Subject: Guitar controller for our rhythm game

Hello,

We publish a rhythm game for home consoles and need something to play it with: a wireless guitar game controller, stringless, worn on a strap, for players from about ten upwards. We plan 500,000 a year, at €17 or less ex works without receiver and carton.

The game reads six fret keys in two rows of three, strum up and strum down, an analogue whammy, a raised neck, a main button, pause, menu, power and a four-way control. Four lamps show the player's number. Our receiver works at 2.4 GHz. Fret keys should move 1 to 2 mm and respond wherever they are pressed. Each strum needs a click you can feel. The whammy should take 0.5 to 1.5 N at its end and last 250,000 strokes.

It may be 900 mm long and weigh 1 kg with batteries and strap. For the carton it must come apart into pieces no longer than 550 mm. Buyers join them with no loose plug, and they part only on purpose, with a household tool. Left-handers wear it the other way up.

Players are rough. Allow 40 N up or down on the neck, 200 mm out from the body, 60 N pulling along the neck, 30 N on the strum, 20 N on the whammy's end, a 50 N jerk on the strap and a 1 m fall. It stays indoors.

It runs 40 hours on ordinary shop batteries, changed without tools; fitting them backwards must do no harm. The face is glossy and must show no sink marks. Returns are opened and repaired.

Our contract manufacturer is a typical consumer-electronics house: board assembly, moulding of all common plastics and rubbers, welding, printing, painting and plating, with outside suppliers for die castings, sheet metal, wire parts, turned parts, textiles and catalogue components.

Regards,
Product management

The designer's answer:

**A long guitar in a short carton**

The carton allows 550 mm and a playable guitar is longer than that, so the neck has to leave the body. The neck load sets the joint: 40 N at 200 mm is 8 N·m where the neck enters the body.

A folding neck is the first idea. In a body 36 mm thick its pin and lock can stand at most 32 mm apart between the walls, so each sees at least 250 N on a small area, and the cable flexes at every fold. I prefer a tenon that slides 53 mm into a pocket. It bears on lands at the pocket's mouth and end, about 44 mm apart, so the mouth takes about 225 N, shared by both sides of the tenon, and no lock has to carry it. The lands are drawn 0.02 mm tight, closer than moulding holds unaided, so the moulds must be trimmed there on first samples. Ramps lead onto them, so only the last 8 mm of the push is stiff. The same push drives a board's gold-plated tongue into an eight-way socket, which floats 0.2 mm so that the tenon does the aligning.

A sprung acetal latch drops into a notch in the tenon's side. The notch is concentric with the latch, so a pull on the neck has no lever to turn it open. At 60 N the sloping contact makes about 80 N, which bends the latch's ABS stub by 80 × 7 = 560 N·mm, or about 5 MPa. A slot in the back takes a flat screwdriver, and 70 degrees of turn frees the neck.

**A plastic neck that doesn't need a spine**

A steel flat of 20 × 3 × 400 mm inside the neck would weigh 190 g and take the guitar from 890 g to about 1.08 kg, over the limit. So the neck is two ABS mouldings with 2 mm walls, closed by eight screws. I estimate at most 27 MPa in the front half, near the heel, against a yield of about 42 MPa, with up to 18 mm of sag. That assumes no help from friction between the halves, and it has to be tested.

Two mouldings this long may differ by 0.3% in length. One round spigot at the heel locates the halves. The other seats are slots, up to 2.4 mm longer than wide at the far end, 386 mm away. The price is a softer neck under heavy load, until the slots and the teeth in the seam bear.

**Fifteen soft contacts and two clicks**

Six keys, three buttons, power and the four-way control need fifteen contacts, because the long main button has two. Small tact switches move only about a quarter of a millimetre, too little for the keys, and fifteen full-travel switches cost too much. Three silicone mats with domes and carbon pills do the job. A pill closes after 1 mm, and the key stops at 1.6 mm on its guide. A key 21 mm long would tip if pressed at its end, so each has a tube guided over nearly 10 mm. With 0.2 mm of play it tips about 1 degree. Pressed 12 mm off centre, it binds if friction exceeds 9.7 / (2 × 12) = 0.4, which dry ABS on ABS can reach.

The strum needs a real click, so there I pay for two key switches, one on each side of a rocking bar. Their own springs centre the bar, which saves separate ones. A switch closes at about 6 degrees. Rubber pads end the swing at 10, before the stem bottoms. A 30 N blow at the bar's top, 14 mm above the pin, comes to 30 × 14 / 22.6 = 19 N on two pads. Foam rings on the pin damp the rebound.

**The whammy**

A magnet and Hall sensor would never wear, but they cost more than a potentiometer. One with a long-life track is rated for 300,000 cycles, enough for the 250,000 asked. It floats 0.3 mm on its plate, keyed to an acetal rotor that runs in two ABS plates, so its shaft carries no load.

The rotor turns 44 degrees against an extension spring. At rest the spring pulls 8 N on a 14.7 mm lever, which is 118 N·mm, or 0.7 N at the arm's end, 166 mm out. As the arm dives the pull rises to 20 N while the lever shrinks to 8.6 mm, so the force peaks at only about 1.1 N.

A 20 N shove bends the rod by about 3,000 N·mm where it leaves the rotor. At 4.5 mm diameter that is 335 MPa, which drawn C45 carries. A 3 mm rod would see over 1,100 MPa and stay bent. The shell's ribs stop the rotor with 20 × 166 / 21 = 158 N.

**Shells, power and strap**

At this volume the shells are injection moulded. ABS takes a polished gloss and is cheap; acetal goes into the latch, the whammy's rotor and the strap's loop and adjuster. Welding the body would save twelve screws, but returns must open, so I use thread-forming screws of one diameter in two lengths. Bosses behind a gloss face cause sink, so they are cored and the face is thinned by 0.5 mm in a dish round most of them. Only the strum frame and the bridge bezel are painted; every other moulding has its colour in the resin.

I allow 30 mA. Two AAA cells of about 1,000 mAh would last 33 hours; two AA cells of about 2,000 mAh last 67. Their door has tabs and a snap. A transistor is to block reversed cells, and the bay shows the poles. The radio and an accelerometer for the raised neck belong on the main board; the boards are drawn here without their components.

Each horn has a strap peg, so the guitar hangs either way up, and a third peg is at the tail. A 50 N jerk acts 7 mm out from the shell and gives about 8 MPa in the hollow stem. The strap is 50 mm webbing with leather tabs that button over the pegs.

In a fall the two springs could ride off their posts. Ribs moulded into the opposite shells stand 1 mm from the coils and keep them on.

**Closing it up**

The neck is built on its own: headstock face, keys, mat, socket and board, then its back. The front shell takes the strum unit, bezel, buttons, knobs, mats and boards, then the whammy's rotor between its plates, and last the arm. The rear shell gets latch, spring and battery contacts. The pegs are laid in the seam, the shells close over them, and the neck slides on.

**Check against the brief**

- Inputs and lamps: all have their places. The circuits, the sensing of the raised neck and the radio's range are to be tested.
- Fret keys: travel met, 1.6 mm; response to a press on a key's corner is to be tested, and if the ABS keys bind they must be acetal. Strum: one click switch each way; its feel is to be tested.
- Whammy force: not yet shown to stay within 0.5 to 1.5 N. The spring alone gives 0.7 to 1.1 N with the arm turned along its slot, and up to about 1.3 N with it turned across, where the lever is 140 mm. That leaves 0.2 × 140 = 28 N·mm for friction and the spring's tolerance; if they take more, the spring must be softer. Life: the potentiometer is rated for it; spring and rotor are to be tested.
- Length: met, 776 of 900 mm with the tail peg. Mass: met, 890 g of 1 kg, with 110 g left for the undrawn components.
- Carton: met, the longest piece is the neck at 483 mm. The whammy stands about 170 mm above the back, so the packing must hold it down or be that deep.
- Joining without a loose plug, release by screwdriver, left-handed wear: met.
- Neck, 40 N: to be tested. I watch the sloping part of the seam at the heel, where the halves meet almost at a point; the stress there must be worked out before the moulds are cut.
- Pull, 60 N: low stress by the sum above; to be tested on the joint.
- Strum, 30 N, and whammy, 20 N: the rod holds by calculation; the plastic stops are to be tested.
- Strap, 50 N: the peg holds by calculation; tabs and stitching are to be tested.
- Fall of 1 m: not yet met at the whammy arm; the rest is to be tested, springs first. A landing on the whammy arm brings up to 0.89 × 9.81 × 1 = 8.7 J, and its spring takes only about 0.13 J. The arm needs a mount that yields, which isn't in the model yet.
- Batteries: changed without tools, met; protection against reversal is to be tested with the circuit. The 40 hours depend on the measured current.
- Sink: to be judged on first mouldings. The cost is walls of 1.5 mm round the bosses, and about 1 mm in the seam's lips.
- Repair: met, screws hold the shells, the neck and the boards.
- Cost: not costed; quotes must show whether €17 is kept before release. The mats, the potentiometer, the neck without a steel spine, the common screws and the two painted parts serve it.

One moulding detail needs care: the gates of the power and direction knobs have just under 0.5 mm of room, so they must be trimmed to 0.3 mm.

design.py (build123d, millimetres) builds the pieces and their assembly, and ends with product, the parts list, where each made piece names the folder of its shop programs. Its other words: bodies: what moves as one, the first standing still; joins: how the copies of a body hold; joints: a tree, each at 0 in the pose drawn; after: joints that move first; holds_by: the pair that keeps a setting, or hand, or load; stops: copies that meet at the end of a range; followers: pushed along until they touch; springs: their two ends; cables: drawn only; order: each copy with the way it comes from, and how far; show: about six seconds of the product at work; comes_out: pulls right out; along: threaded on before the wire is fixed; bends: pressed aside as the other moves; in_place: wound, tied or threaded where it sits; yearly: how many are made in a year; spec: the ratings, loads, sizes and flows of such a product; turn: leaves its place by turning. Part 1 of 2:

FILE: design.py
"""Six-key wireless guitar game controller. X runs from the neck's end to the tail; it lies on its back."""
from math import cos, pi, radians, sin, sqrt, tan

from build123d import *


# Mouldings and fasteners
WALL, RIB, DRAFT, FINE_DRAFT, PLAY = 2, 1.4, 1, 0.6, 0.25
SCREW_D, PILOT, CLEARANCE, BOSS, TOWER, COUNTERBORE = 2.9, 2.4, 3.2, 6.1, 10, 6.6
RELIEF = 0.5  # a show face is thinned so much in and round a boss, against sink
SCATTER = 0.003  # two mouldings may differ in length by this share, either way
CASE_SCREW, SHORT_SCREW = 12, 9.5
PCB, PAD_PITCH = 1.6, 2
MAT, DOME, PILL, PILL_GAP, STROKE, PRELOAD = 1, 4.5, (3, 0.5), 1.3, 1.6, 0.3  # a pill closes after 1 mm of the stroke
SPRING_POST, LATCH_COIL, WHAMMY_COIL = 4, (6, 0.7, 29.5), (6.4, 0.9, 40)  # coils are (outside, wire, from post to post)
KEEPER, KEEPER_AT, KEEPER_GAP = (1.2, 8), 5, 1  # ribs so far from the open posts, and so clear of the coils, keep the springs on in a fall

# Body; corners are (x, y, radius)
TOP, SEAM, SIDE, EDGE, LIP = 36, 16, 2.4, 4, 1.5
INSIDE, BODY_END = TOP - WALL, -53
BODY = [(BODY_END, -35, 5), (-16, -35, 14), (-29, -69, 28), (-85, -84, 8), (-83, -99, 12), (-48, -114, 85), (74, -80, 86),
        (171, -129, 122), (225, -129, 68), (276, -89, 84), (282, -2, 400), (275, 65, 80), (239, 110, 73), (175, 119, 117),
        (86, 78, 63), (9, 110, 73), (-25, 98, 11), (-26, 84, 8), (23, 64, 16), (13, 35, 20), (BODY_END, 35, 5)]
BACK = [*BODY[:5], (-48, -114, 70), (70, -62, 100), (171, -129, 95), *BODY[8:]]  # the back is drawn in at the near waist
BODY_SEAT, BODY_SCREWS = 21, [(-63, -95), (66, -54), (142, -92), (248, -92), (262, 24), (228, 96), (129, 84), (-4, 92)]
PEGS = [Pos(-84.2, -90) * Rot(0, 0, 180), Pos(280.5, 0), Pos(-25.7, 89.5) * Rot(0, 0, 180)]
PEG_STEM, PEG_WAIST, PEG_RIB = 8, 7, 10

# Neck
FRETBOARD, NECK_SEAM, HEEL_SEAM, NECK_BACK, HEEL_BACK, NECK_DRAFT = 40, 27, 21, 17, 9, 0.75
NUT, KEYS_END, NUT_HALF, HEEL_HALF, HEEL = -355, -284.5, 18.5, 24.5, (-105, -68)
SHOULDER, OVERHANG = BODY_END + 0.15, TOP + PLAY
TENON, FLANGE, FLANGE_FOOT, RAIL_FOOT, POCKET_FLOOR = 12, 14, HEEL_BACK + 0.1, HEEL_SEAM + PLAY, HEEL_BACK - PLAY
# over its last 8 mm the tenon runs up ramps onto tight lands, at the pocket's mouth and at its end; a ramp is (foot, land) along X
MOUTH_RAMP, END_RAMP, CRUSH, LEAD_IN, HEEL_RIBS = (-41, -45), (-14, -10), 0.02, 1.5, -88
FRETS = [-258, -233.5, -210, -188, -167.5, -148.5, -130.5, -113, -96, -80, -65, -51, -38, -25.5, -13.5]
HEAD_ANGLE, HEAD_FACE, HEAD_THICK = 7, 4, 20.5
HEAD = [(-376, NUT_HALF, 14), (-385, 47, 3), (-428, 25.5, 120), (-484, 31, 3), (-463, -33, 3), (-425, -24, 80), (-386, -43, 3), (-376, -NUT_HALF, 14)]
NECK = [(0, -HEEL_HALF, 3), (0, HEEL_HALF, 3), (KEYS_END, NUT_HALF, 0), *HEAD, (KEYS_END, -NUT_HALF, 0)]  # parallel beside the keys
ON_HEAD = Pos(NUT, 0, FRETBOARD) * Rot(0, -HEAD_ANGLE, 0)
TUNERS = [(-108, 13), (-97, -17), (-42, 21), (-42, -21), (-75, 14), (-70, -17)]
HEAD_SCREWS = TUNERS[:4]
NECK_SCREWS = [(-452, 0, 10.6), (-411, 19, 15.6), (-411, -18, 15.6), (-374, 0, 20.2), (-254, 0, 25), (-160, 0, 25), (-66, 0, 25), (-24, 0, 25)]
SPIGOT, NECK_TEETH = 1.2, range(-265, -110, 30)  # bosses so deep in their towers, and teeth in the lip, limit the slip between the neck's halves
NECK_DATUM = NECK_SCREWS[-2][0]  # the heel's spigot sets the halves to each other; the other seats and the teeth have room along the neck
POCKET_SCREWS = [(x, y) for x in (-41, -3) for y in (-19.5, 19.5)]

# Fret keys
KEY_PITCH, KEY_LENGTH, KEY_WIDTH, KEY_HEIGHT, DIVIDER = (KEYS_END - NUT) / 3, 21.4, 18, 4.6, 1.5
KEYS = [(NUT + KEY_PITCH * (i + 0.5), side * (KEY_WIDTH / 2 + PLAY)) for side in (1, -1) for i in range(3)]
RECESS = FRETBOARD - KEY_HEIGHT - STROKE - 0.4
KEY_LEG, KEY_CATCH, KEY_ROOF, FRET_DECK = (8.7, 8), RECESS - 3, FRETBOARD - 1.5, 24
KEY_STEM, KEY_FOOT = 10.5, FRET_DECK + MAT + STROKE + 0.4  # a tube round the dome, guided over 10 mm
FRET_SCREWS, FRET_PADS = [(-361, 0), (-279, 0)], (-270, 0, 90)

# Neck joint
SOCKET, SOCKET_X, SOCKET_FLOAT, TONGUE, FINGER_END = (12, 19.4, 10), -8.2, 0.2, 17, -8
LINK_DECK, LINK_SCREWS, LINK_PADS = HEEL_SEAM + (SOCKET[2] + PCB) / 2, [(15, -13), (15, 13)], (15, 0, 90)
LATCH, LATCH_R, LATCH_TURN, LATCH_Z, TAB_HEAD, TAB_D = Pos(-22, -21.5), 11, 70, (10.5, 14), 2.9, 13
GATE_FLAT = 0.6  # a flat on the release tab's rim keeps the gate's vestige clear of the shell
LATCH_FLAT, LATCH_STOP, LATCH_PIN, LATCH_PULL, LATCH_SPRING_Z = (5, 172), (10, -60), (8, -95), -38, 17.3  # (radius, angle)

# Strum unit
STRUM, BLOCKS, BLOCK_HALF, BLOCK_TOP = Pos(94, 0), [(-87, -50.5), (38, 76)], 24.5, 38.3
OVAL, RAIL, WINDOW_TOP = (140, 35), 1.5, 37.5
BAR_LENGTH, BAR_R, BAR_TOP, PIVOT, SWING = 94.6, 10.5, 47, 33, 10
WING, WING_REACH, STOP_X, STOP_PAD = 24, 22.6, 38, (12, 4, 2)
PIN, BAR_BORE, LINER, SUPPORT_X, SUPPORT_Y, SUPPORT_TOP = (4, 106), 4.2, (11, 3.4, 3), 52, 12.3, 28
FRAME_SCREWS, FRAME_BOSS = [(x, y) for x in (-76, 0, 66) for y in (-30, 30)], 26
FRAME_ROOM = 0.4  # the middle cups locate the frame; the outer cups and their holes (ISO 273 coarse) are so much wider
STRUM_DECK, STRUM_SCREWS, STRUM_PADS = 9.5, [(x, y) for x in (-14, 14) for y in (-25.5, 25.5)], (0, 27, 0)
SWITCHES, SWITCH_PINS, SWITCH_HOLE = [(0, -13), (0, 13)], [(2.5, 4.5), (-2.5, 4)], 1.5  # standard two-pin key switch
SWITCH_TRAVEL, SWITCH_PRELOAD = 3.5, 0.3  # the bar rests on both stems, which centre it
MAIN, MAIN_SIZE, MAIN_DECK, MAIN_SCREWS = Pos(85, 58), (74, 42), 24, [(-32, -16), (32, 16)]
MAIN_PADS = {"neck": (-17, -18, 0), "strum": (9, -18, 0), "whammy": (21, -18, 0), "bridge": (34, -9, 90), "knobs": (19, 18, 0), "cells": (-2, -18, 0)}

# Bridge buttons and knobs
DECK, EAR = 22, 8.6
PANEL_BOSS, DOME_TOP = DECK + WALL, DECK + DOME - PRELOAD
PANEL_FOOT, BUTTON_FOOT, BUTTON_CATCH = DECK + MAT - 0.1, DECK + MAT + STROKE - 0.1, DECK + MAT + STROKE + 1.2
BRIDGE, BEZEL, BEZEL_TOP = Pos(197, 0), (26, 100), 38
LONG_BUTTON, LONG_TOP, ROUND_BUTTON, ROUND_BUTTONS = (15.5, 57), 41, 11, [(0, -38.5), (0, 38.5)]
LONG_DOMES, BRIDGE_SCREWS, BRIDGE_PADS = [(0, -15), (0, 15)], [(0, -55), (0, 55), (18, 0)], (-20, 33, 90)
LAMPS = [(-23, y) for y in (-15, -5, 5, 15)]
KNOBS, POWER, DIRECTION, RING, RING_TOP = Pos(177, 86.5) * Rot(0, 0, 11), (-21, 0), (21, 0), 27.8, 36.8
POWER_D, POWER_TOP, BALL_R, BALL_Z, DIRECTION_TOP, TILT = 22.5, 42.5, 12.6, 31, 51, 4
COMPASS = [-11 + 90 * i for i in range(4)]
DIRECTION_DOMES = [(DIRECTION[0] + 8 * cos(radians(a)), 8 * sin(radians(a))) for a in COMPASS]
BRIDGE_DOMES, KNOB_DOMES = LONG_DOMES + ROUND_BUTTONS, [POWER, *DIRECTION_DOMES]
CARRIER, KNOB_SCREWS, KNOB_PADS = (74, 32), [(0, -12), (0, 12)], (-24, -19, 0)
KNOB_LUG, LUG_TOP, KNOB_LUGS = (14.3, 3), DOME_TOP + 1.5, [Rot(0, 0, a + 45) for a in COMPASS]  # reach and width

# Whammy; its X lies along the slot, its Y along the rotor's axis
WHAMMY, WHAMMY_Z, DIVE = Pos(235.5, 60) * Rot(0, 0, 20), 23, 44
HUMP_R, HUMP_HALF, HUMP_TOP = 28, 9.5, 43.5
ROD, ROD_SHANK, ROD_BENDS, ARM_HEADING, TIP = 4.5, 30.5, [(9, 60), 7.5, (12, -22), 121], 132, (9, 38)
ROTOR_R, ROTOR_HALF, ROTOR_FOOT, ROTOR_SEAT, HUB, JOURNAL = 18, 6, -11, -8, 11, 7
PLATE_Y, ROTOR_PIN, ANCHOR_ANGLE = 13, (7, -14.5), 182
STOP_REACH, STOP_Z, PLATE_EAR = 21, 26, 18.6  # two ribs stop the rotor; each ends in two bosses for the side plates
WHAMMY_SCREWS = [(i * STOP_REACH, j * PLATE_EAR) for i in (-1, 1) for j in (-1, 1)]
ARM_THREAD, ARM_HEAD, ARM_NUT, FRICTION, FRICTION_FITTED = 3, (5.4, 1.2), 4, (8, 4), 3.2
ARM_FOOT = ROTOR_FOOT - FRICTION_FITTED - ARM_NUT  # the nut is run flush with the arm's end, which squeezes the rubber washer by a fifth
POT, POT_SHAFT, POT_FLAT, POT_BUSH, POT_TAB = (17, 8), 6, 1.5, 7, -7.8  # standard 16 mm potentiometer
POT_FLOAT, POT_HOOK = 0.3, 2.6  # it floats on its plate, so that its shaft bears no load

# Battery box for two IEC LR6 (AA) cells
BATTERY, BAY, BAY_TOP, DOOR, DOOR_TABS, DOOR_CATCH = Pos(193, -83), (58, 30), 17, (62, 34), (-18, 18), -24.2
CELL_LENGTH, CELL_Y, CELL_Z = 50.3, 7.4, 9.5
LEAF, LEAF_WIDTH, LEAF_TAIL, LEAF_BENDS = 0.3, 7, 6, [5.8, (2, 74), 8.1, (2, 45), 4]

# Strap; stations are (x, y, z of the lower edge, lean from upright)
WEBBING, WEB_THICK, LEATHER, TAB_R, TAB_SLOT = 50, 1.2, 2, 15.5, (14, PEG_STEM)
HORN_TAB, HORN_FLARE, TAIL_TAB, TAIL_FLARE, TAIL_RISE = [10, (13, -90), 38], 52, [10, (40, 27), 23], 50, 12
TAIL_FOLD = [18, (3, 210), 5.7, (5, -30), 8]
STRAP_RUN = [(-175, -102, 1, 16), (-215, -95, 1, 16), (-252, -83, 1, 10), (-290, -73, 1, 4), (-330, -61, 1, 4), (-368, -51, 1, 9), (-402, -50, 1, 16),
             (-430, -63, 1, 20), (-440, -91, 1, 19), (-424, -120, 1, 6), (-389, -133, 1, -24), (-341, -130, 1, -44), (-290, -126, 1, -57), (-245, -122, 1, -71),
             (-200, -118, 1, -82), (-150, -116, 4, -76), (-100, -116, 3, -54), (-58, -117, 3, -42), (-20, -132, 1, -21), (20, -147, 1, -3), (62, -155, 1, 10), (105, -158, 2, 17)]
STRAP_RETURN = [(235, -137, 2, 10), (278, -116, 2, 6)]
ADJUSTER, ADJUSTER_SIZE = Pos(171, -149, 28.3) * Rot(0, 0, 5) * Rot(72, 0, 0), (34, 58, 3.4)
LOOP_BAR, LOOP_SPAN = 3.9, 16


def polar(radius, angle):
    return Vector(radius * cos(radians(angle)), radius * sin(radians(angle)))


def outline(corners, inset=0):
    """The face within corners (x, y, radius), drawn in by inset."""
    with BuildSketch() as sketch:
        Polygon(*[corner[:2] for corner in corners], align=None)
        for x, y, *radius in corners:
            if any(radius):
                fillet(sketch.vertices().sort_by_distance((x, y, 0))[0], *radius)
        if inset:
            offset(amount=-inset, kind=Kind.INTERSECTION)
    face = sketch.face()
    return face if face.normal_at().Z > 0 else -face


def rect(length, width, radius=0, at=(0, 0)):
    return outline([(at[0] + i * length / 2, at[1] + j * width / 2, radius) for i, j in ((-1, -1), (1, -1), (1, 1), (-1, 1))])


def disc(diameter):
    return Face(Wire.make_circle(diameter / 2))


def oval(length, width):
    with BuildSketch() as sketch:
        SlotOverall(max(length, width), min(length, width), rotation=90 * (width > length))
    return sketch.face()


def prism(face, z0, z1, draft=DRAFT):
    """The face at z0, narrowing by the draft on its way up or down to z1."""
    if not draft:
        return Solid.extrude(Pos(0, 0, z0) * face, (0, 0, z1 - z0))
    far = face.outer_wire().offset_2d(-abs(z1 - z0) * tan(radians(draft)), Kind.INTERSECTION)
    return Solid.make_loft([Pos(0, 0, z0) * face.outer_wire(), Pos(0, 0, z1) * far], ruled=True)


def pad(face, z0, z1, draft=DRAFT, mode=Mode.ADD):
    add(prism(face, z0, z1, draft), mode=mode)


def pocket(face, z0, z1, draft=DRAFT):
    pad(face, z0, z1, draft, Mode.SUBTRACT)


def across(corners, width, plane=Plane.XZ):
    """A side profile, extruded to both sides of its plane."""
    return plane * prism(outline(corners), -width / 2, width / 2, 0)


def turned(corners):
    """A profile (r, z, radius), revolved about Z."""
    return Solid.revolve(Plane.XZ * outline(corners), 360, Axis.Z)


def bosses(spots, root, end, length=SHORT_SCREW):
    """Screw bosses from a wall at root to end, cored down to the wall, or deeper for a screw of that length."""
    with Locations(*spots):
        pad(disc(BOSS), root, end, FINE_DRAFT)
        pocket(disc(PILOT), end, end + max(length - 1, abs(root - end)) * (1 if root > end else -1), FINE_DRAFT)


def reliefs(spots, root):
    """Dishes in the underside of a show face, in which its bosses stand."""
    with Locations(*spots):
        pocket(disc(BOSS + 4), root, root + RELIEF, 70)


def land(ramp, end, base, top):
    """The profile of a land at top, which a ramp reaches from base and which runs on to end."""
    return [(ramp[0], base), (ramp[1], top), (end, top), (end, base)]


def mirrored(half, inset=0):
    """An outline from its half on one side of X."""
    return outline(half + [(x, -y) for x, y in reversed(half)], inset)


def towers(spots, face, end):
    """Counterbored towers from an outer face to end, for case screws."""
    way = 1 if end > face else -1
    with Locations(*spots):
        pad(disc(TOWER), face + way * WALL / 2, end)
        pocket(disc(COUNTERBORE), face, end - way * WALL)
        pocket(disc(CLEARANCE), face, end, 0)


def track(steps):
    """A line from the origin along X: straights (length) and bends (radius, angle)."""
    with BuildLine() as line:
        end, way = Vector(), Vector(1, 0)
        for step in steps:
            edge = JernArc(end, way, *step) if isinstance(step, tuple) else Line(end, end + way * step)
            end, way = edge @ 1, edge % 1
    return line.wire()


def end_of(steps):
    return Pos(track(steps) @ 1) * Rot(0, 0, sum(step[1] for step in steps if isinstance(step, tuple)))


def strip(line, thickness):
    with BuildSketch() as sketch:
        trace(line, thickness)
    return sketch.face()


def ease(x, start, end):
    """Rises smoothly from 0 at start to 1 at end."""
    return (1 - cos(pi * min(max((x - start) / (end - start), 0), 1))) / 2


# Places that follow from the sizes
LATCH_ANCHOR = polar(*LATCH_PIN) + polar(LATCH_COIL[2], LATCH_PULL)
WHAMMY_ANCHOR = Vector(ROTOR_PIN) + polar(WHAMMY_COIL[2], ANCHOR_ANGLE)
WHAMMY_AXIS = WHAMMY * Pos(0, 0, WHAMMY_Z)
WHAMMY_SIDE = WHAMMY_AXIS * Rot(90, 0, 0)  # seen from the potentiometer
WHAMMY_SPRING_Z = -(ROTOR_HALF + PLATE_Y) / 2
ARM_STEPS, ARM_PLANE = [ROD_SHANK - ARM_FOOT, *ROD_BENDS], Plane((0, 0, ARM_FOOT), x_dir=(0, 0, 1), z_dir=(0, 1, 0))
ARM_END = ARM_PLANE.location * end_of(ARM_STEPS) * Rot(0, 90, 0)
LEAF_APEX = track([*LEAF_BENDS[:3], (LEAF_BENDS[3][0], 90 - LEAF_BENDS[1][1])]) @ 1
CONTACT_X, CONTACT_Z = (CELL_LENGTH + LEAF) / 2 + LEAF_APEX.X, CELL_Z + LEAF_APEX.Y - LEAF / 2
TERMINALS, CELL_BRIDGE = [(CONTACT_X, -CELL_Y), (CONTACT_X, CELL_Y)], (-CONTACT_X, 0)


def placed(frame, spots):
    return [frame * Pos(*spot) for spot in spots]


# ---- Body
def body_block(plan, face, inset):
    """From the outline at the seam to the plan at a face, with a rounded edge there."""
    with BuildPart() as block:
        loft([Pos(0, 0, SEAM) * outline(BODY, inset), Pos(0, 0, face) * outline(plan, inset + 0.45)], ruled=True)
        fillet(block.faces().filter_by(Plane.XY).sort_by_distance((0, 0, face))[0].edges(), EDGE - inset)
    return block.part


def body_half(plan, face):
    """A hollow half, with a rib behind each strap peg."""
    floor = face + (WALL if face < SEAM else -WALL)
    rib = outline([(0, -15.4), (0, -14), (1.7 - PEG_RIB, -14), (1.7 - PEG_RIB, 14), (0, 14), (0, 15.4), (-PEG_RIB, 15.4), (-PEG_RIB, -15.4)])
    with BuildPart() as room:
        add(body_block(plan, floor, SIDE))
        with Locations(*PEGS):
            pocket(rib, floor, SEAM, FINE_DRAFT)
    with BuildPart() as half:
        add(body_block(plan, face, 0))
        add(room.part, mode=Mode.SUBTRACT)
    return half.part


def side_windows(edge):
    """The holes for the strap pegs, and a half's opening for the neck, from the seam to edge."""
    hole = Pos(0, 0, SEAM) * Rot(0, 90, 0) * prism(disc(PEG_STEM + PLAY), -PEG_RIB - 1, 4, 0)
    start = SEAM + LIP * (edge < SEAM)
    return [*[peg * hole for peg in PEGS], prism(rect(12, 2 * (FLANGE + PLAY) + 0.2, at=(BODY_END - 2, 0)), start, edge)]


def rail_lead_in():
    return across([(BODY_END - 1, RAIL_FOOT - 1), (BODY_END - 1, RAIL_FOOT + LEAD_IN + 0.5), (BODY_END + 2 * LEAD_IN, RAIL_FOOT), (BODY_END + 2 * LEAD_IN, RAIL_FOOT - 1)], 2 * FLANGE)


def neck_slot():
    """Flared at its mouth, and tight on the tenon at its end."""
    wide, tight = TENON + PLAY, TENON - CRUSH
    half = [(-70, wide + LEAD_IN), (BODY_END, wide + LEAD_IN), (BODY_END + 2 * LEAD_IN, wide), (END_RAMP[0], wide), (END_RAMP[1], tight), (0.3, tight)]
    return prism(mirrored(half), FRETBOARD - WALL, HEEL_SEAM - CRUSH, NECK_DRAFT)


def hump(inset):
    """The whammy's cover: the top of a wheel with rounded shoulders."""
    radius, half = HUMP_R - inset, HUMP_HALF - inset
    wheel = turned([(0, -half - 1), (radius, -half, 3 - inset), (radius, half, 3 - inset), (0, half + 1)])
    return WHAMMY * (Pos(0, 0, HUMP_TOP - HUMP_R) * Rot(90, 0, 0) * wheel).split(Plane.XY.offset(INSIDE + 1 - inset))


def make_body_front():
    standing = [(BODY_SCREWS, BODY_SEAT + WALL), (placed(STRUM, FRAME_SCREWS), FRAME_BOSS), (placed(MAIN, MAIN_SCREWS), MAIN_DECK),
                (placed(BRIDGE, BRIDGE_SCREWS) + placed(KNOBS, KNOB_SCREWS), PANEL_BOSS)]
    with BuildPart() as front:
        add(body_half(BODY, TOP))
        pocket(outline(BODY, SIDE / 2 - 0.1), SEAM, SEAM + LIP + 0.2, 0)
        # neck pocket: the tenon's flange runs under two rails
        pad(rect(1 - BODY_END, 2 * FLANGE + 1.4, at=(BODY_END / 2 + WALL, 0)), INSIDE + 0.2, RAIL_FOOT)
        with Locations(*[(x, 0) for x, y in POCKET_SCREWS[::2]]):
            pad(rect(5, 2 * FLANGE + 6), INSIDE, RAIL_FOOT)
        add(across(land(END_RAMP, 0, RAIL_FOOT, HEEL_SEAM - CRUSH), 2 * FLANGE))
        add([neck_slot(), rail_lead_in(), *side_windows(RAIL_FOOT)], mode=Mode.SUBTRACT)
        pocket(rect(8, TONGUE + 2), HEEL_SEAM, LINK_DECK + 0.5)
        towers(POCKET_SCREWS, TOP, SEAM)
        # openings for the controls
        with Locations(STRUM):
            pocket(frame_outline(PLAY), INSIDE, TOP, 0)
        with Locations(BRIDGE):
            pocket(oval(BEZEL[0] + 2 * PLAY, BEZEL[1] + 2 * PLAY), INSIDE, TOP, 0)
        with Locations(*placed(BRIDGE, LAMPS)):
            pocket(disc(2.2), INSIDE, TOP, 0)
        with Locations(*placed(KNOBS, [POWER, DIRECTION])):
            pocket(disc(RING + 2 * PLAY), INSIDE, TOP, 0)
        add(hump(0))
        add(hump(WALL), mode=Mode.SUBTRACT)
        with Locations(WHAMMY):
            pocket(Pos(-7.5, 0) * oval(21, ROD + 1), HUMP_TOP, INSIDE, 0)
        # keepers over both ends of the latch spring
        with Locations(LATCH * Pos(polar(*LATCH_PIN)) * Rot(0, 0, LATCH_PULL)), Locations((KEEPER_AT, 0), (LATCH_COIL[2] - KEEPER_AT, 0)):
            pad(rect(*KEEPER), INSIDE, LATCH_SPRING_Z + LATCH_COIL[0] / 2 + KEEPER_GAP, FINE_DRAFT)
        # the whammy's stop ribs, and the bosses
        with Locations(*placed(WHAMMY, [(-STOP_REACH, 0), (STOP_REACH, 0)])):
            pad(rect(RIB, 2 * PLATE_EAR), INSIDE, STOP_Z, FINE_DRAFT)
        bosses(placed(WHAMMY, WHAMMY_SCREWS), INSIDE + RELIEF, STOP_Z)
        for spots, end in standing:
            reliefs(spots, INSIDE)
            bosses(spots, INSIDE + RELIEF, end)
    return front.part

def make_body_rear():
    with BuildPart() as lip:
        pad(outline(BODY, SIDE / 2 + 0.1), SEAM, SEAM + LIP, 0)
        pocket(outline(BODY, SIDE), SEAM, SEAM + LIP, 0)
    with BuildPart() as rear:
        add([body_half(BACK, 0), lip.part])
        add(side_windows(POCKET_FLOOR), mode=Mode.SUBTRACT)
        with Locations((0, 1 - TENON), (0, TENON - 1)):
            pad(rect(-BODY_END - 2, RIB + 0.2, at=(BODY_END / 2 + 0.7, 0)), WALL - 0.2, POCKET_FLOOR)
            add(across(land(END_RAMP, -2, POCKET_FLOOR, FLANGE_FOOT + CRUSH), 1.2))
        towers(BODY_SCREWS, 0, BODY_SEAT + WALL)
        bosses(POCKET_SCREWS, WALL, SEAM, CASE_SCREW)
        # the latch's bearing, stop and spring post
        with Locations(LATCH):
            add(turned([(0, WALL), (8.8, WALL), (8.7, 5), (5.6, 5), (5.5, LATCH_Z[0] - 0.1), (0, LATCH_Z[0] - 0.1)]))
            pocket(disc(13.6), 0, TAB_HEAD + PLAY)
            pocket(disc(7.45), TAB_HEAD, LATCH_Z[0], FINE_DRAFT)
        with Locations(LATCH * Pos(polar(*LATCH_STOP)) * Rot(0, 0, LATCH_STOP[1])):
            pad(disc(SPRING_POST + 0.2), WALL, LATCH_Z[1], FINE_DRAFT)
            pad(rect(5.2, 3, at=(-2.6, 0)), 4, LATCH_Z[0] - 0.4)
        with Locations(LATCH * Pos(LATCH_ANCHOR) * Rot(0, 0, LATCH_PULL)):
            pad(disc(SPRING_POST + 0.35), WALL, LATCH_SPRING_Z + 5, FINE_DRAFT)
            pad(rect(16, RIB + 0.2), WALL, LATCH_SPRING_Z - 3.5, FINE_DRAFT)
        # keeper beside the whammy spring's fixed end
        with Locations(WHAMMY * Pos(WHAMMY_ANCHOR.X + KEEPER_AT, -WHAMMY_SPRING_Z - WHAMMY_COIL[0] / 2 - KEEPER_GAP - KEEPER[1] / 2)):
            pad(rect(*KEEPER), WALL, WHAMMY_Z + WHAMMY_ANCHOR.Y + WHAMMY_COIL[0] / 2, FINE_DRAFT)
        # posts behind the boards
        for spots, top in ((placed(STRUM, [(-10, 0), (10, 0)]), STRUM_DECK), (placed(BRIDGE, [(0, -27), (0, 0), (0, 27)]) + placed(KNOBS, [POWER, DIRECTION]), DECK)):
            with Locations(*spots):
                pad(disc(7), WALL, top - PCB, FINE_DRAFT)
                pocket(disc(4), top - PCB, WALL, FINE_DRAFT)
        # battery box
        with Locations(BATTERY):
            pad(rect(DOOR[0] + 4.5, DOOR[1] + 4.5, 3), WALL, 2 * WALL)
            pad(rect(BAY[0] + 2 * WALL, BAY[1] + 2 * WALL, 3), WALL, BAY_TOP + WALL)
            pocket(rect(*BAY, 1), WALL, BAY_TOP)
            pocket(rect(DOOR[0] + 2 * PLAY, DOOR[1] + 2 * PLAY, 2), 0, WALL, 0)
            pocket(rect(14, 8, at=(0, DOOR_CATCH + 4)), 0, WALL, 0)
            pocket(rect(8, 7, 1, at=(0, DOOR_CATCH - 2)), 0, 1, 0)  # lets a fingernail reach the catch
            pocket(rect(14, 4, at=(0, -DOOR[1] / 2 - 2)), WALL, 2 * WALL, 0)
            for x in DOOR_TABS:
                pocket(rect(9, 8, at=(x, DOOR[1] / 2)), WALL, 2 * WALL, 0)
            for side in (-1, 1):
                pocket(rect(5, 23, at=(side * (BAY[0] / 2 - 2.8), 0)), BAY_TOP, BAY_TOP + WALL, 0)
                # the poles' signs
                with Locations((-18, side * CELL_Y), (18, side * CELL_Y)):
                    pocket(rect(6, 1.2), BAY_TOP, BAY_TOP + 0.4, 0)
                pocket(rect(1.2, 6, at=(side * 18, side * CELL_Y)), BAY_TOP, BAY_TOP + 0.4, 0)
        bosses(placed(BATTERY, [*TERMINALS, CELL_BRIDGE]), WALL, CONTACT_Z)
    return rear.part


def make_strap_peg():
    stem, flange = PEG_STEM / 2, -PEG_RIB - 0.2
    with BuildPart() as peg:
        with BuildSketch():
            add(outline([(flange - 2.1, 2.4), (flange - 2, 6.5), (flange - 0.1, 6.5), (flange, stem), (0.1, stem), (0.2, 6.8), (1.8, 6.8, 0.6), (3, stem),
                         (8, stem), (9, 6, 1), (13, 7, 0.8), (13.2, 0), (10.8, 0), (10.8, 2.1)]))
        revolve(axis=Axis.X)
    return peg.part


def make_battery_door():
    edge, catch = -DOOR[1] / 2, DOOR_CATCH
    spring = [(edge + 1, 0), (edge + 1, WALL), (edge - 0.4, WALL), (edge - 0.7, 15, 2.2), (catch + 1.2, 15, 2.2), (catch + 0.6, 7), (catch - 1.1, 2.7), (catch - 1.1, 2.1),
              (catch, 2.1), (catch, 0), (catch + 2, 0), (catch + 2.7, 13.5, 0.8), (edge - 2.2, 13.5, 0.8), (edge - 1.9, 0)]
    with BuildPart() as door:
        add(across(spring, 14, Plane.YZ))
        pad(rect(12, 60), 0, 16, mode=Mode.INTERSECT)
        pad(rect(*DOOR, 1.8), 0, WALL, 0)
        with Locations(*[(x, -edge) for x in DOOR_TABS]):
            add(across([(-3.5, 1), (0, 1), (0, 2.1), (2.2, 2.1), (2.2, 3.3), (-3.5, 3.5)], 8, Plane.YZ))
    return door.part


def leaf():
    """A contact's side profile: its foot lies on XY with the screw at the origin, and it reaches toward -X."""
    line = track([LEAF_TAIL + LEAF_BENDS[0], *LEAF_BENDS[1:]])
    return Pos(LEAF_TAIL, 0, LEAF / 2) * Rot(90, 0, 0) * Rot(0, 0, 180) * prism(strip(line, LEAF), -LEAF_WIDTH / 2, LEAF_WIDTH / 2, 0)


def make_cell_terminal():
    with BuildPart() as terminal:
        add(leaf())
        pocket(disc(CLEARANCE), 0, LEAF, 0)
    return terminal.part


def make_cell_bridge():
    with BuildPart() as bridge:
        with Locations((0, -CELL_Y), (0, CELL_Y)):
            add(leaf())
        pad(rect(LEAF_TAIL + 3.5, 2 * CELL_Y, at=((LEAF_TAIL - 3.5) / 2, 0)), 0, LEAF, 0)
        pocket(disc(CLEARANCE), 0, LEAF, 0)
    return bridge.part


def make_latch():
    low, high = LATCH_Z
    with BuildPart() as latch:
        with BuildSketch(Plane.XY.offset(low)):
            Circle(LATCH_R)
            with PolarLocations(LATCH_FLAT[0], 1, LATCH_FLAT[1]):  # the tenon's nose meets this flat near the rim
                Rectangle(LATCH_R, 2 * LATCH_R, align=(Align.MIN, Align.CENTER), mode=Mode.SUBTRACT)
            SlotArc(Edge.make_circle(LATCH_STOP[0], start_angle=LATCH_STOP[1] + 1.5, end_angle=LATCH_STOP[1] + LATCH_TURN - 1.5), SPRING_POST + 0.6, mode=Mode.SUBTRACT)
        extrude(amount=high - low - 0.5)
        pad(disc(9), high - 0.5, high)
        with Locations(polar(*LATCH_PIN)):
            pad(disc(SPRING_POST + 0.1), high - 0.5, LATCH_SPRING_Z + 5, FINE_DRAFT)
        pocket(disc(7.1) & rect(5.1, 8), low, low + WALL, 0)
        pocket(disc(CLEARANCE), low, high, 0)
    return latch.part


def make_release_tab():
    low = LATCH_Z[0]
    with BuildPart() as tab:
        pad(disc(TAB_D) & rect(TAB_D + 2, TAB_D + 2, at=(-GATE_FLAT - 1, 0)), TAB_HEAD, 0.1)
        pad(disc(7.2), TAB_HEAD, low, FINE_DRAFT)
        pad(disc(7) & rect(5, 8), low, low + WALL, 0)
        pocket(disc(PILOT), low + WALL, 3.8, FINE_DRAFT)
        pocket(rect(7.5, 1.3), 0, 1.7, 0)  # for a 1/4 inch screwdriver blade
    return tab.part


# ---- Neck
def half_width(x):
    return NUT_HALF + (HEEL_HALF - NUT_HALF) * max(1 - x / KEYS_END, 0)


def head_level(x, depth):
    return FRETBOARD - depth - (NUT - x) * tan(radians(HEAD_ANGLE))


def below_seam():
    tip = -560
    return across([(tip, head_level(tip, FRETBOARD - NECK_SEAM)), (NUT, NECK_SEAM), (HEEL[0] + 8, NECK_SEAM, 40), (HEEL[1] - 10, HEEL_SEAM, 40), (80, HEEL_SEAM), (80, -60), (tip, -60)], 240)


def below_face(depth):
    """All that lies so deep under the head's plate, the key recess and the fretboard."""
    tip, nut, end = -500, NUT + 0.6 - depth, KEYS_END - DIVIDER / 2 + depth
    return across([(tip, head_level(tip, HEAD_FACE + depth)), (nut, head_level(nut, HEAD_FACE + depth)), (nut + 0.1, RECESS - depth), (end, RECESS - depth),
                   (end + 0.1, FRETBOARD - depth + (not depth)), (10, FRETBOARD - depth + (not depth)), (10, 0), (tip, 0)], 120)


def under_overhang():
    """The fretboard's end rests on the body at the pocket's mouth, and is clear of it further on."""
    return across([(SHOULDER, TOP), (SHOULDER - 0.35, 9), (5, 9), (5, OVERHANG), (MOUTH_RAMP[0], OVERHANG), (MOUTH_RAMP[1], TOP)], 60)


def neck_room(x):
    """How much longer than its mate a seat or notch at x is."""
    return 0 if x == NECK_DATUM else round(0.1 + 2 * SCATTER * abs(x - NECK_DATUM), 1)


def neck_slotted(diameter, x):
    """Round at the heel's spigot, and drawn out along the neck elsewhere."""
    return disc(diameter) if x == NECK_DATUM else oval(diameter + neck_room(x), diameter)


def neck_lips(outer, inner, height, groove=False):
    """A strip on the seam along each side of the shaft, between two insets of its outline, notched for the front half's teeth; or the groove that takes it."""
    stations = (NUT - PLAY, KEYS_END, HEEL[0] + PLAY) if groove else (NUT + neck_room(NUT) / 2, KEYS_END, HEEL[0])
    strip = [(x, half_width(x) - outer) for x in stations] + [(x, half_width(x) - inner) for x in reversed(stations)]
    teeth = [prism(rect(7 if groove else 7 + neck_room(x), 60, at=(x, 0)), NECK_SEAM + 2 * LIP, NECK_SEAM - 1, 5) for x in NECK_TEETH]
    return [prism(outline([(x, side * y) for x, y in strip]), NECK_SEAM, NECK_SEAM + height, 0) - teeth for side in (-1, 1)]


def key_bore():
    return prism(disc(KEY_STEM + 0.2), KEY_ROOF - STROKE, KEY_FOOT + 0.2, FINE_DRAFT)


def make_neck_front():
    ceiling, tight, guide = FRETBOARD - WALL, TENON + PLAY + CRUSH, KEY_STEM + 2.5
    shaft = [(x, y) for x, y, seat in NECK_SCREWS if x > NUT]
    with BuildPart() as room:
        pad(outline(NECK, WALL), 10, FRETBOARD, NECK_DRAFT)
        add(below_face(WALL), mode=Mode.INTERSECT)
        pocket(rect(WALL + 0.3, 60, at=(SHOULDER - WALL / 2, 0)), ceiling, 10, NECK_DRAFT)
    with BuildPart() as neck:
        pad(outline(NECK), 10, FRETBOARD, NECK_DRAFT)
        fillet(neck.edges().group_by(Axis.Z)[-1], 1)
        with Locations(*[(NUT + KEY_PITCH * i, 0) for i in (1, 2)]):
            dividers = add(prism(rect(DIVIDER, 2 * NUT_HALF - 0.7), RECESS, FRETBOARD, NECK_DRAFT), mode=Mode.PRIVATE)
        add(below_face(0), mode=Mode.INTERSECT)
        add(dividers)
        add(room.part, mode=Mode.SUBTRACT)
        for x in [NUT + KEY_PITCH, NUT + 2 * KEY_PITCH, KEYS_END + 1, *FRETS]:
            pad(rect(1.1, 2 * half_width(x) - 3.5, at=(x, 0)), FRETBOARD, FRETBOARD + 0.4, 20)
        # tenon under the overhanging fretboard
        add(under_overhang(), mode=Mode.SUBTRACT)
        pad(mirrored([(SHOULDER - 1.3, tight), (MOUTH_RAMP[1], tight), (MOUTH_RAMP[0], TENON), (-0.3, TENON)]), ceiling, HEEL_SEAM, NECK_DRAFT)
        pocket(rect(-SHOULDER + 3, 2 * TENON - 3.6, at=((SHOULDER - 3) / 2 - 1.9, 0)), HEEL_SEAM, ceiling, NECK_DRAFT)
        pocket(rect(6, TONGUE + 1), HEEL_SEAM, LINK_DECK + 1.5)
        reliefs(shaft, ceiling)
        for side in (-1, 1):  # the tenon's walls run on into the heel, and are tied to its sides
            pad(rect(SHOULDER - HEEL_RIBS - 1, RIB + 0.2, at=((SHOULDER + HEEL_RIBS - 1) / 2, side * (TENON - 0.8))), ceiling, HEEL_SEAM, FINE_DRAFT)
            pad(rect(RIB, 11.5, at=(HEEL_RIBS, side * (TENON + 4))), ceiling, HEEL_SEAM, FINE_DRAFT)
        with Locations((SOCKET_X, 0)):
            pad(rect(RIB, 2 * TENON - 2), ceiling, HEEL_SEAM + SOCKET[2] + SOCKET_FLOAT, NECK_DRAFT)
        with Locations(*[(SOCKET_X - SOCKET[0] / 2 - 0.9, y) for y in (-9.8, 9.8)]):
            pad(rect(1.8, 3), ceiling, HEEL_SEAM, FINE_DRAFT)
        add(below_seam(), mode=Mode.SUBTRACT)
        # key guides, whose tops stop the keys, and ribs that clamp the mat
        with Locations(*KEYS):
            pad(rect(2 * KEY_LEG[0] + 2.6, KEY_LEG[1] + 2.8), RECESS - WALL, KEY_CATCH, 0)
            pad(disc(guide), RECESS, KEY_ROOF - STROKE, FINE_DRAFT)
            pad(disc(guide), RECESS - WALL, KEY_FOOT + 0.2, FINE_DRAFT)
            add(key_bore(), mode=Mode.SUBTRACT)
            for side in (-1, 1):
                pocket(rect(2, KEY_LEG[1] + 0.4, at=(side * (KEY_LEG[0] - 0.8), 0)), KEY_CATCH, RECESS, 0)
        for x, y in KEYS:  # each guide is open toward the side wall, against sink
            pocket(rect(6, 3, at=(x, (NUT_HALF - 4) * y / abs(y))), KEY_FOOT, RECESS - WALL)
        add(neck_lips(1.15, WALL + 0.4, LIP + 0.1, groove=True), mode=Mode.SUBTRACT)
        with Locations(*[(NUT + KEY_PITCH * i, 0) for i in range(4)]):
            pad(rect(RIB, 24), RECESS - 1, FRET_DECK + MAT - 0.1)
        with Locations(*[tuple((ON_HEAD * Pos(x, y, -HEAD_FACE - 1)).position)[:2] for x, y in HEAD_SCREWS]):
            pocket(disc(CLEARANCE + 0.3), 10, FRETBOARD, 0)
        for x, y in FRET_SCREWS:
            bosses([(x, y)], ceiling if x > NUT else head_level(x, HEAD_FACE + 1), FRET_DECK, SHORT_SCREW - 0.1)
        for x, y, seat in NECK_SCREWS:
            root = ceiling + RELIEF if x > NUT else head_level(x, HEAD_FACE + 1)
            pad(rect(13 if x < NUT else 28 if x < HEEL[0] else 17, RIB, at=(x, y)), root, seat + WALL + SPIGOT + 0.3, FINE_DRAFT)
            if x > HEEL[0]:
                pad(rect(RIB, 2 * TENON - 2, at=(x, y)), root, seat + WALL + 4, FINE_DRAFT)
            bosses([(x, y)], root, seat + WALL, CASE_SCREW - 0.4)
    return neck.part


def neck_section(x, inset):
    """The back across the neck at x: round along the shaft, square at the heel."""
    heel = ease(x, *HEEL)
    half, back = half_width(x) - 0.2 - inset, NECK_BACK + (HEEL_BACK - NECK_BACK) * heel + inset
    wide, high = (half_width(x) - 4) * (1 - heel) + 5 * heel - inset, 9 - 4 * heel - inset
    side = half - (NECK_SEAM - back - high) * tan(radians(DRAFT))
    with BuildLine(Plane.YZ.offset(x)) as section:
        Polyline((-side, back + high), (-half - 0.03, NECK_SEAM + 2), (half + 0.03, NECK_SEAM + 2), (side, back + high))
        for way in (1, -1):
            corner = [(way * side, back + high), (way * (side - 0.05), back), (way * (side - wide), back)]
            Bezier(*corner, weights=[1, 0.7, 1])
        Line((wide - side, back), (side - wide, back))
    return section.wire()


def neck_back(inset):
    """Shaft, heel and head of the neck's back, drawn in by inset."""
    with BuildPart() as head:
        pad(outline([(NUT, NUT_HALF), *HEAD, (NUT, -NUT_HALF)], inset), NECK_SEAM + 1, 0, NECK_DRAFT)
        add(ON_HEAD * prism(rect(400, 200), inset - HEAD_THICK, -60, 0), mode=Mode.SUBTRACT)
        if not inset:
            fillet(head.faces().sort_by(Axis.Z)[0].edges(), 2.4)
        add(across([(-384 - inset / 2, 8 + inset), (-364 - 2.2 * inset, 30), (-340, 30), (-340, 0), (-384, 0)], 120), mode=Mode.SUBTRACT)
    with BuildPart() as back:
        add(Solid.make_loft([neck_section(-390 + 10 * i, inset) for i in range(35)]))
        add(across([(SHOULDER - inset, 30), (SHOULDER - inset - 0.4, 0), (0, 0), (0, 30)], 60), mode=Mode.SUBTRACT)
        add(head.part)
    return back.part


def make_neck_rear():
    notch, floor, nose = LATCH_R + 0.2, HEEL_BACK + WALL, 6
    with BuildPart() as room:
        add(neck_back(WALL))
        pad(rect(-SHOULDER + 4, 2 * TENON - 1.6, at=((SHOULDER - 4) / 2 - 1.9, 0)), HEEL_SEAM + 1, floor + 0.1)
        with Locations(LATCH):
            pocket(disc(2 * (notch + WALL) + 0.4), floor, HEEL_SEAM + 1)
        with Locations(*[(x, 0) for x, y in KEYS[:3]]):
            pocket(rect(RIB, 40), NECK_BACK, FRET_DECK - PCB)
        with Locations((SOCKET_X, 0)):
            pocket(rect(RIB + 0.2, 40), floor, HEEL_SEAM - SOCKET_FLOAT)
        # ribs carry the tenon's walls on into the heel, and brace the towers
        for side in (-1, 1):
            pocket(rect(SHOULDER - HEEL_RIBS, WALL, at=((SHOULDER + HEEL_RIBS) / 2, side * (TENON - 0.1))), floor - 0.5, NECK_SEAM, FINE_DRAFT)
        for x in (HEEL_RIBS, *[x for x, y, seat in NECK_SCREWS[-2:]]):
            pocket(rect(RIB + 0.2, 60, at=(x, 0)), floor - 0.5, HEEL_SEAM - 0.5, FINE_DRAFT)
        for start, end, width in ((HEEL_RIBS, SOCKET_X, RIB + 0.2), (SHOULDER - 1, SOCKET_X, 2 * RIB)):
            pocket(rect(end - start, width, at=((start + end) / 2, 0)), floor - 0.5, HEEL_SEAM - 0.5, FINE_DRAFT)
    with BuildPart() as tenon:  # its nose is ramped, to find the pocket and turn the latch aside
        pad(mirrored([(SHOULDER - 4, FLANGE), (-nose, FLANGE), (0, FLANGE - WALL)]), HEEL_SEAM, FLANGE_FOOT)
        add(across([(-2 * LEAD_IN, FLANGE_FOOT), (0, FLANGE_FOOT), (0, FLANGE_FOOT + LEAD_IN)], 40), mode=Mode.SUBTRACT)
        add(across(land(MOUTH_RAMP, SHOULDER, FLANGE_FOOT, POCKET_FLOOR - CRUSH), 2 * TENON + 2))
        with Locations(LATCH):
            pocket(disc(2 * notch), HEEL_BACK, HEEL_SEAM, FINE_DRAFT)
    with BuildPart() as neck:
        add([neck_back(0), tenon.part])
        add(room.part, mode=Mode.SUBTRACT)
        add(below_seam(), mode=Mode.INTERSECT)
        add(neck_lips(1.25, WALL + 0.15, LIP))
        with Locations((0, 0.8 - FLANGE), (0, FLANGE - 0.8)):
            add(across(land(MOUTH_RAMP, BODY_END + 2 * LEAD_IN, HEEL_SEAM, RAIL_FOOT + CRUSH), 1.4))
        for x, y, seat in NECK_SCREWS:
            back = head_level(x, HEAD_THICK) if x < NUT else NECK_BACK if x < HEEL[0] else HEEL_BACK
            side_room = PLAY if y else 0  # only the spigots on the centre line guide sideways
            with Locations((x, y)):
                pad(neck_slotted(TOWER, x), back + 1.2, seat + WALL + SPIGOT)
                if NUT < x < HEEL[0]:
                    pad(rect(20, RIB), back + 1.2, seat, FINE_DRAFT)
                pocket(neck_slotted(BOSS - 0.1 + 2 * side_room, x), seat + WALL + SPIGOT, seat + WALL)
                pocket(neck_slotted(COUNTERBORE, x), back - 1, seat)
                pocket(neck_slotted(CLEARANCE, x), seat, seat + WALL, 0)
    return neck.part

def make_headstock_face():
    plan = [(-0.3, NUT_HALF), *[((x - NUT - 0.5) / cos(radians(HEAD_ANGLE)), y, r) for x, y, r in HEAD], (-0.3, -NUT_HALF)]
    with BuildPart() as face:
        pad(outline(plan, 0.2), -HEAD_FACE, 0, 2)
        fillet(face.edges().group_by(Axis.Z)[-1].sort_by(Axis.X)[:-1], 2)
        pocket(outline(plan, WALL + 0.2), -HEAD_FACE, -WALL, 0)
        with Locations(*TUNERS):
            pad(disc(11), 0, 0.8, 10)
            pad(outline([(*polar(4.6, 60 * i),)[:2] for i in range(6)]), 0.8, 2.6, 3)
            pad(disc(5.8), 2.6, 6.5, 3)
            pad(disc(BOSS + 0.5), -WALL, -HEAD_FACE)
            pocket(disc(PILOT), -HEAD_FACE, 4.5, FINE_DRAFT)
    return face.part


def key_window():  # frees the snap legs from the cap's ends
    return prism(rect(KEY_LENGTH + 2, KEY_LEG[1] + 2), FRETBOARD - KEY_HEIGHT, KEY_ROOF)


def make_smooth_key():
    skirt, roof, (leg_x, leg_width) = FRETBOARD - KEY_HEIGHT, KEY_ROOF, KEY_LEG
    with BuildPart() as key:
        pad(rect(KEY_LENGTH, KEY_WIDTH, 1), skirt, FRETBOARD)
        fillet(key.edges().group_by(Axis.Z)[-1], 0.7)
        # guide tube, plunger and two snap legs
        pocket(rect(KEY_LENGTH - 2.8, KEY_WIDTH - 2.8), skirt, roof)
        add(key_window(), mode=Mode.SUBTRACT)
        pad(disc(KEY_STEM), roof, KEY_FOOT, FINE_DRAFT)
        pocket(disc(KEY_STEM - 2.1), KEY_FOOT, roof, FINE_DRAFT)
        for turn in (0, 90):
            pad(Rot(0, 0, turn) * rect(4, 1.2), roof, FRET_DECK + DOME - PRELOAD, FINE_DRAFT)
        with Locations(Rot(0, 0, 0), Rot(0, 0, 180)):
            pad(rect(1.15, leg_width + 0.1, at=(leg_x - 0.5, 0)), roof, KEY_CATCH - 2.4, FINE_DRAFT)
            add(across([(leg_x - 0.5, KEY_CATCH), (leg_x + 0.65, KEY_CATCH), (leg_x + 0.65, KEY_CATCH - 0.5), (leg_x - 0.2, KEY_CATCH - 2.3), (leg_x - 0.5, KEY_CATCH - 2.3)], leg_width - 0.4))
    return key.part


def make_hatched_key():
    with BuildPart() as key:
        add(make_smooth_key())
        with BuildSketch(Plane.XY.offset(FRETBOARD)):
            for columns, rows in ((5, 4), (4, 3)):
                with GridLocations(3.9, 3.9, columns, rows):
                    Rectangle(2.2, 2.2, rotation=45)
        extrude(amount=0.2)
    return key.part


def make_neck_socket():  # card-edge socket for a 1.6 mm board
    with BuildPart() as socket:
        Box(*SOCKET, align=(Align.CENTER, Align.CENTER, Align.MIN))
        pocket(rect(14, TONGUE + 0.4, at=(SOCKET[0] / 2, 0)), (SOCKET[2] - PCB) / 2 - 0.15, (SOCKET[2] + PCB) / 2 + 0.15, 0)
    return socket.part


# ---- Silicone mats and circuit boards
def mat(face, domes, holes, diameter):
    """A sheet of 40 Shore A with locating holes, and domes that vent through grooves; each is moulded onto a conductive pill."""
    seat = PILL_GAP + PILL[1]
    with BuildPart() as sheet:
        pad(face, 0, MAT, 0)
        with Locations(*holes):
            pocket(disc(diameter), 0, MAT, 0)
        with Locations(*domes):
            add(turned([(0, MAT), (4.2, MAT), (2.5, 3.2), (2.5, DOME), (0, DOME)]))
            add(turned([(0, 0), (3.55, 0), (3.55, 0.95), (2.1, 2.85), (1.6, seat), (0, seat)]), mode=Mode.SUBTRACT)
        for x in {x for x, y in domes}:
            pocket(rect(1, 200, at=(x, 0)), 0, 0.3, 0)
    return sheet.part


def make_contact_pill():
    with BuildPart() as pill:
        pad(disc(PILL[0]), PILL_GAP, PILL_GAP + PILL[1], 0)
    return pill.part


def board(face, screws):
    with BuildPart() as laminate:
        pad(face, 0, PCB, 0)
        with Locations(*screws):
            pocket(disc(CLEARANCE), 0, PCB, 0)
    return laminate.part


def make_fret_mat():
    return mat(rect(94, 28, 2, at=((NUT + KEYS_END) / 2, 0)), KEYS, FRET_SCREWS, BOSS + 0.1)


def make_bridge_mat():
    return mat(rect(BEZEL[0], BEZEL[1] + 12, 4), BRIDGE_DOMES, BRIDGE_SCREWS[:2], EAR + 0.2)


def make_knob_mat():
    with BuildPart() as sheet:
        add(mat(oval(*CARRIER), KNOB_DOMES, KNOB_SCREWS, EAR + 0.2))
        with Locations(DIRECTION):
            pocket(disc(6), 0, MAT, 0)
    return sheet.part


def make_fret_board():
    return board(rect(100, 28, 2, at=(-316.5, 0)), FRET_SCREWS)


def make_link_board():
    half = TONGUE / 2
    return board(outline([(FINGER_END, -half, 1), (5, -half, 1), (5, -18, 1), (21, -18, 1), (21, 18, 1), (5, 18, 1), (5, half, 1), (FINGER_END, half, 1)]), LINK_SCREWS)


def make_strum_board():
    with BuildPart() as laminate:
        add(board(rect(38, 61, 2), STRUM_SCREWS))
        with Locations(*SWITCHES), Locations(*SWITCH_PINS):
            pocket(disc(SWITCH_HOLE), 0, PCB, 0)
    return laminate.part


def make_main_board():
    return board(rect(*MAIN_SIZE, 2), MAIN_SCREWS)


def make_bridge_board():
    return board(outline([(-13, -60, 9), (13, -60, 9), (13, -7, 1), (23, -7, 2), (23, 7, 2), (13, 7, 1), (13, 60, 11), (-13, 60, 9), (-13, 44, 1), (-26, 44, 2), (-26, -22, 2), (-13, -22, 1)]), BRIDGE_SCREWS)


def make_knob_board():
    return board(outline([(-37, -22, 2), (10, -22, 6), (16, -16, 6), (37, -16, 15), (37, 16, 15), (-37, 16, 15)]), KNOB_SCREWS)


# ---- Strum unit
def frame_outline(grow=0):
    (a, b), (c, d), rail = *BLOCKS, OVAL[1] / 2 + PLAY + RAIL
    return mirrored([(a, -BLOCK_HALF), (b, -BLOCK_HALF), (b, -rail), (c, -rail), (c, -BLOCK_HALF), (d, -BLOCK_HALF)], -grow)


def gate_reliefs():  # they take the vestige of the window's gate, whichever way round it is fitted
    return [prism(rect(5.5, 6, at=(side * (OVAL[0] / 2 + PLAY), 0)), INSIDE - WALL, BLOCK_TOP - WALL, 3) for side in (-1, 1)]


def make_strum_frame():
    under, seat = INSIDE - WALL, (OVAL[0] + 2 * PLAY, OVAL[1] + 2 * PLAY)
    blocks = [rect(b - a, 2 * BLOCK_HALF, at=((a + b) / 2, 0)) for a, b in BLOCKS]
    with BuildPart() as hollows:
        for a, b in BLOCKS:
            pad(rect(b - a - 2 * WALL, 2 * (BLOCK_HALF - WALL), at=((a + b) / 2, 0)), under, BLOCK_TOP - WALL)
        pocket(oval(seat[0] + 3.4, seat[1] + 3.4), BLOCK_TOP, under)
    with BuildPart() as frame:
        for block in blocks:
            pad(block, INSIDE, BLOCK_TOP)
        chamfer(frame.edges().group_by(Axis.Z)[-1], 1.8)
        pad(rect(100, seat[1] + 2 * RAIL, at=(-6, 0)), INSIDE, WINDOW_TOP - 0.5)
        pocket(oval(seat[0] + 0.1, seat[1] + 0.1), BLOCK_TOP, INSIDE)
        # flange, cups and posts
        pad(rect(BLOCKS[1][1] - BLOCKS[0][0] + 3, 60, 2, at=((BLOCKS[1][1] + BLOCKS[0][0] - 1) / 2, 0)), under, INSIDE, 0)
        pocket(oval(OVAL[0] - 3, OVAL[1] - 3), under, INSIDE, 0)
        add([hollows.part, *gate_reliefs()], mode=Mode.SUBTRACT)
        for x, y in FRAME_SCREWS:
            room = FRAME_ROOM if x else 0
            with Locations((x, y)):
                pad(disc(TOWER + 0.4), INSIDE, FRAME_BOSS - WALL)
                pocket(disc(BOSS + 0.4 + room), INSIDE, FRAME_BOSS)
                pocket(disc(CLEARANCE + room), FRAME_BOSS, FRAME_BOSS - WALL, 0)
        with Locations(*STRUM_SCREWS):
            pad(disc(7), under, STRUM_DECK)
            pocket(disc(PILOT), STRUM_DECK, STRUM_DECK + SHORT_SCREW, FINE_DRAFT)
            pocket(disc(4), INSIDE, STRUM_DECK + SHORT_SCREW + WALL)
        bosses(placed(STRUM.inverse(), LINK_SCREWS), BLOCK_TOP - WALL, LINK_DECK)
    return frame.part


def pin_hole(diameter):
    return Pos(0, 0, PIVOT) * Rot(0, 90, 0) * prism(disc(diameter), -PIN[1] / 2, PIN[1] / 2, 0)


def bar_opening():
    return prism(rect(BAR_LENGTH + 0.8, 2 * BAR_R + 1), PIVOT + BAR_R + 1, PIVOT)


def make_strum_window():
    roof, end = WINDOW_TOP - WALL, BAR_LENGTH / 2 + 0.2
    ends = [(-end, 0, PIVOT), (end, 0, PIVOT)]
    with BuildPart() as window:
        pad(oval(*OVAL), INSIDE, WINDOW_TOP)
        fillet(window.edges().group_by(Axis.Z)[-1], 0.8)
        with Locations(*ends):
            Sphere(BAR_R, arc_size1=8, align=None)
        pocket(oval(OVAL[0] - 3, OVAL[1] - 3), PIVOT, roof, 0)
        with Locations(*ends):
            Sphere(BAR_R - WALL, mode=Mode.SUBTRACT)
        # saddles for the pin
        with Locations(Pos(ends[1]), Pos(ends[0]) * Rot(0, 0, 180)):
            add(Solid.make_sphere(BAR_R - 1) & prism(rect(2.4, 2 * BAR_R, at=(0.8, 0)), BAR_R, 0))
        add(pin_hole(PIN[0]), mode=Mode.SUBTRACT)
        add(bar_opening(), mode=Mode.SUBTRACT)
        bosses([(i * SUPPORT_X, j * SUPPORT_Y) for i in (-1, 1) for j in (-1, 1)], roof, SUPPORT_TOP, SHORT_SCREW - 0.4)
    return window.part


def make_strum_bar():
    flank = [(BAR_R + 0.2, WING, 0), (BAR_R - 0.1, 36.2, 6), (4.6, 42, 12), (2.2, BAR_TOP, 2)]
    inner = [(BAR_R - 1.8, WING, 0), (BAR_R - 2.1, 35.4, 4), (2.9, 40.6, 6), (1.3, 44, 1)]
    with BuildPart() as hollow:
        add(across(inner + [(-y, z, r) for y, z, r in reversed(inner)], BAR_LENGTH, Plane.YZ))
        pad(rect(BAR_LENGTH - 2 * WALL - 1, 40), WING, BAR_TOP, mode=Mode.INTERSECT)
    with BuildPart() as bar:
        add(across(flank + [(-y, z, r) for y, z, r in reversed(flank)], BAR_LENGTH + 2, Plane.YZ))
        pad(rect(BAR_LENGTH + 0.2, 40), WING, BAR_TOP + 1, FINE_DRAFT, Mode.INTERSECT)
        with Locations((-STOP_X, 0), (0, 0), (STOP_X, 0)):  # wings for the stops and the switches
            pad(rect(STOP_PAD[0] + 3, 2 * WING_REACH + 1, 1), WING, WING + WALL, 0)
        add([hollow.part, pin_hole(BAR_BORE)], mode=Mode.SUBTRACT)
    return bar.part
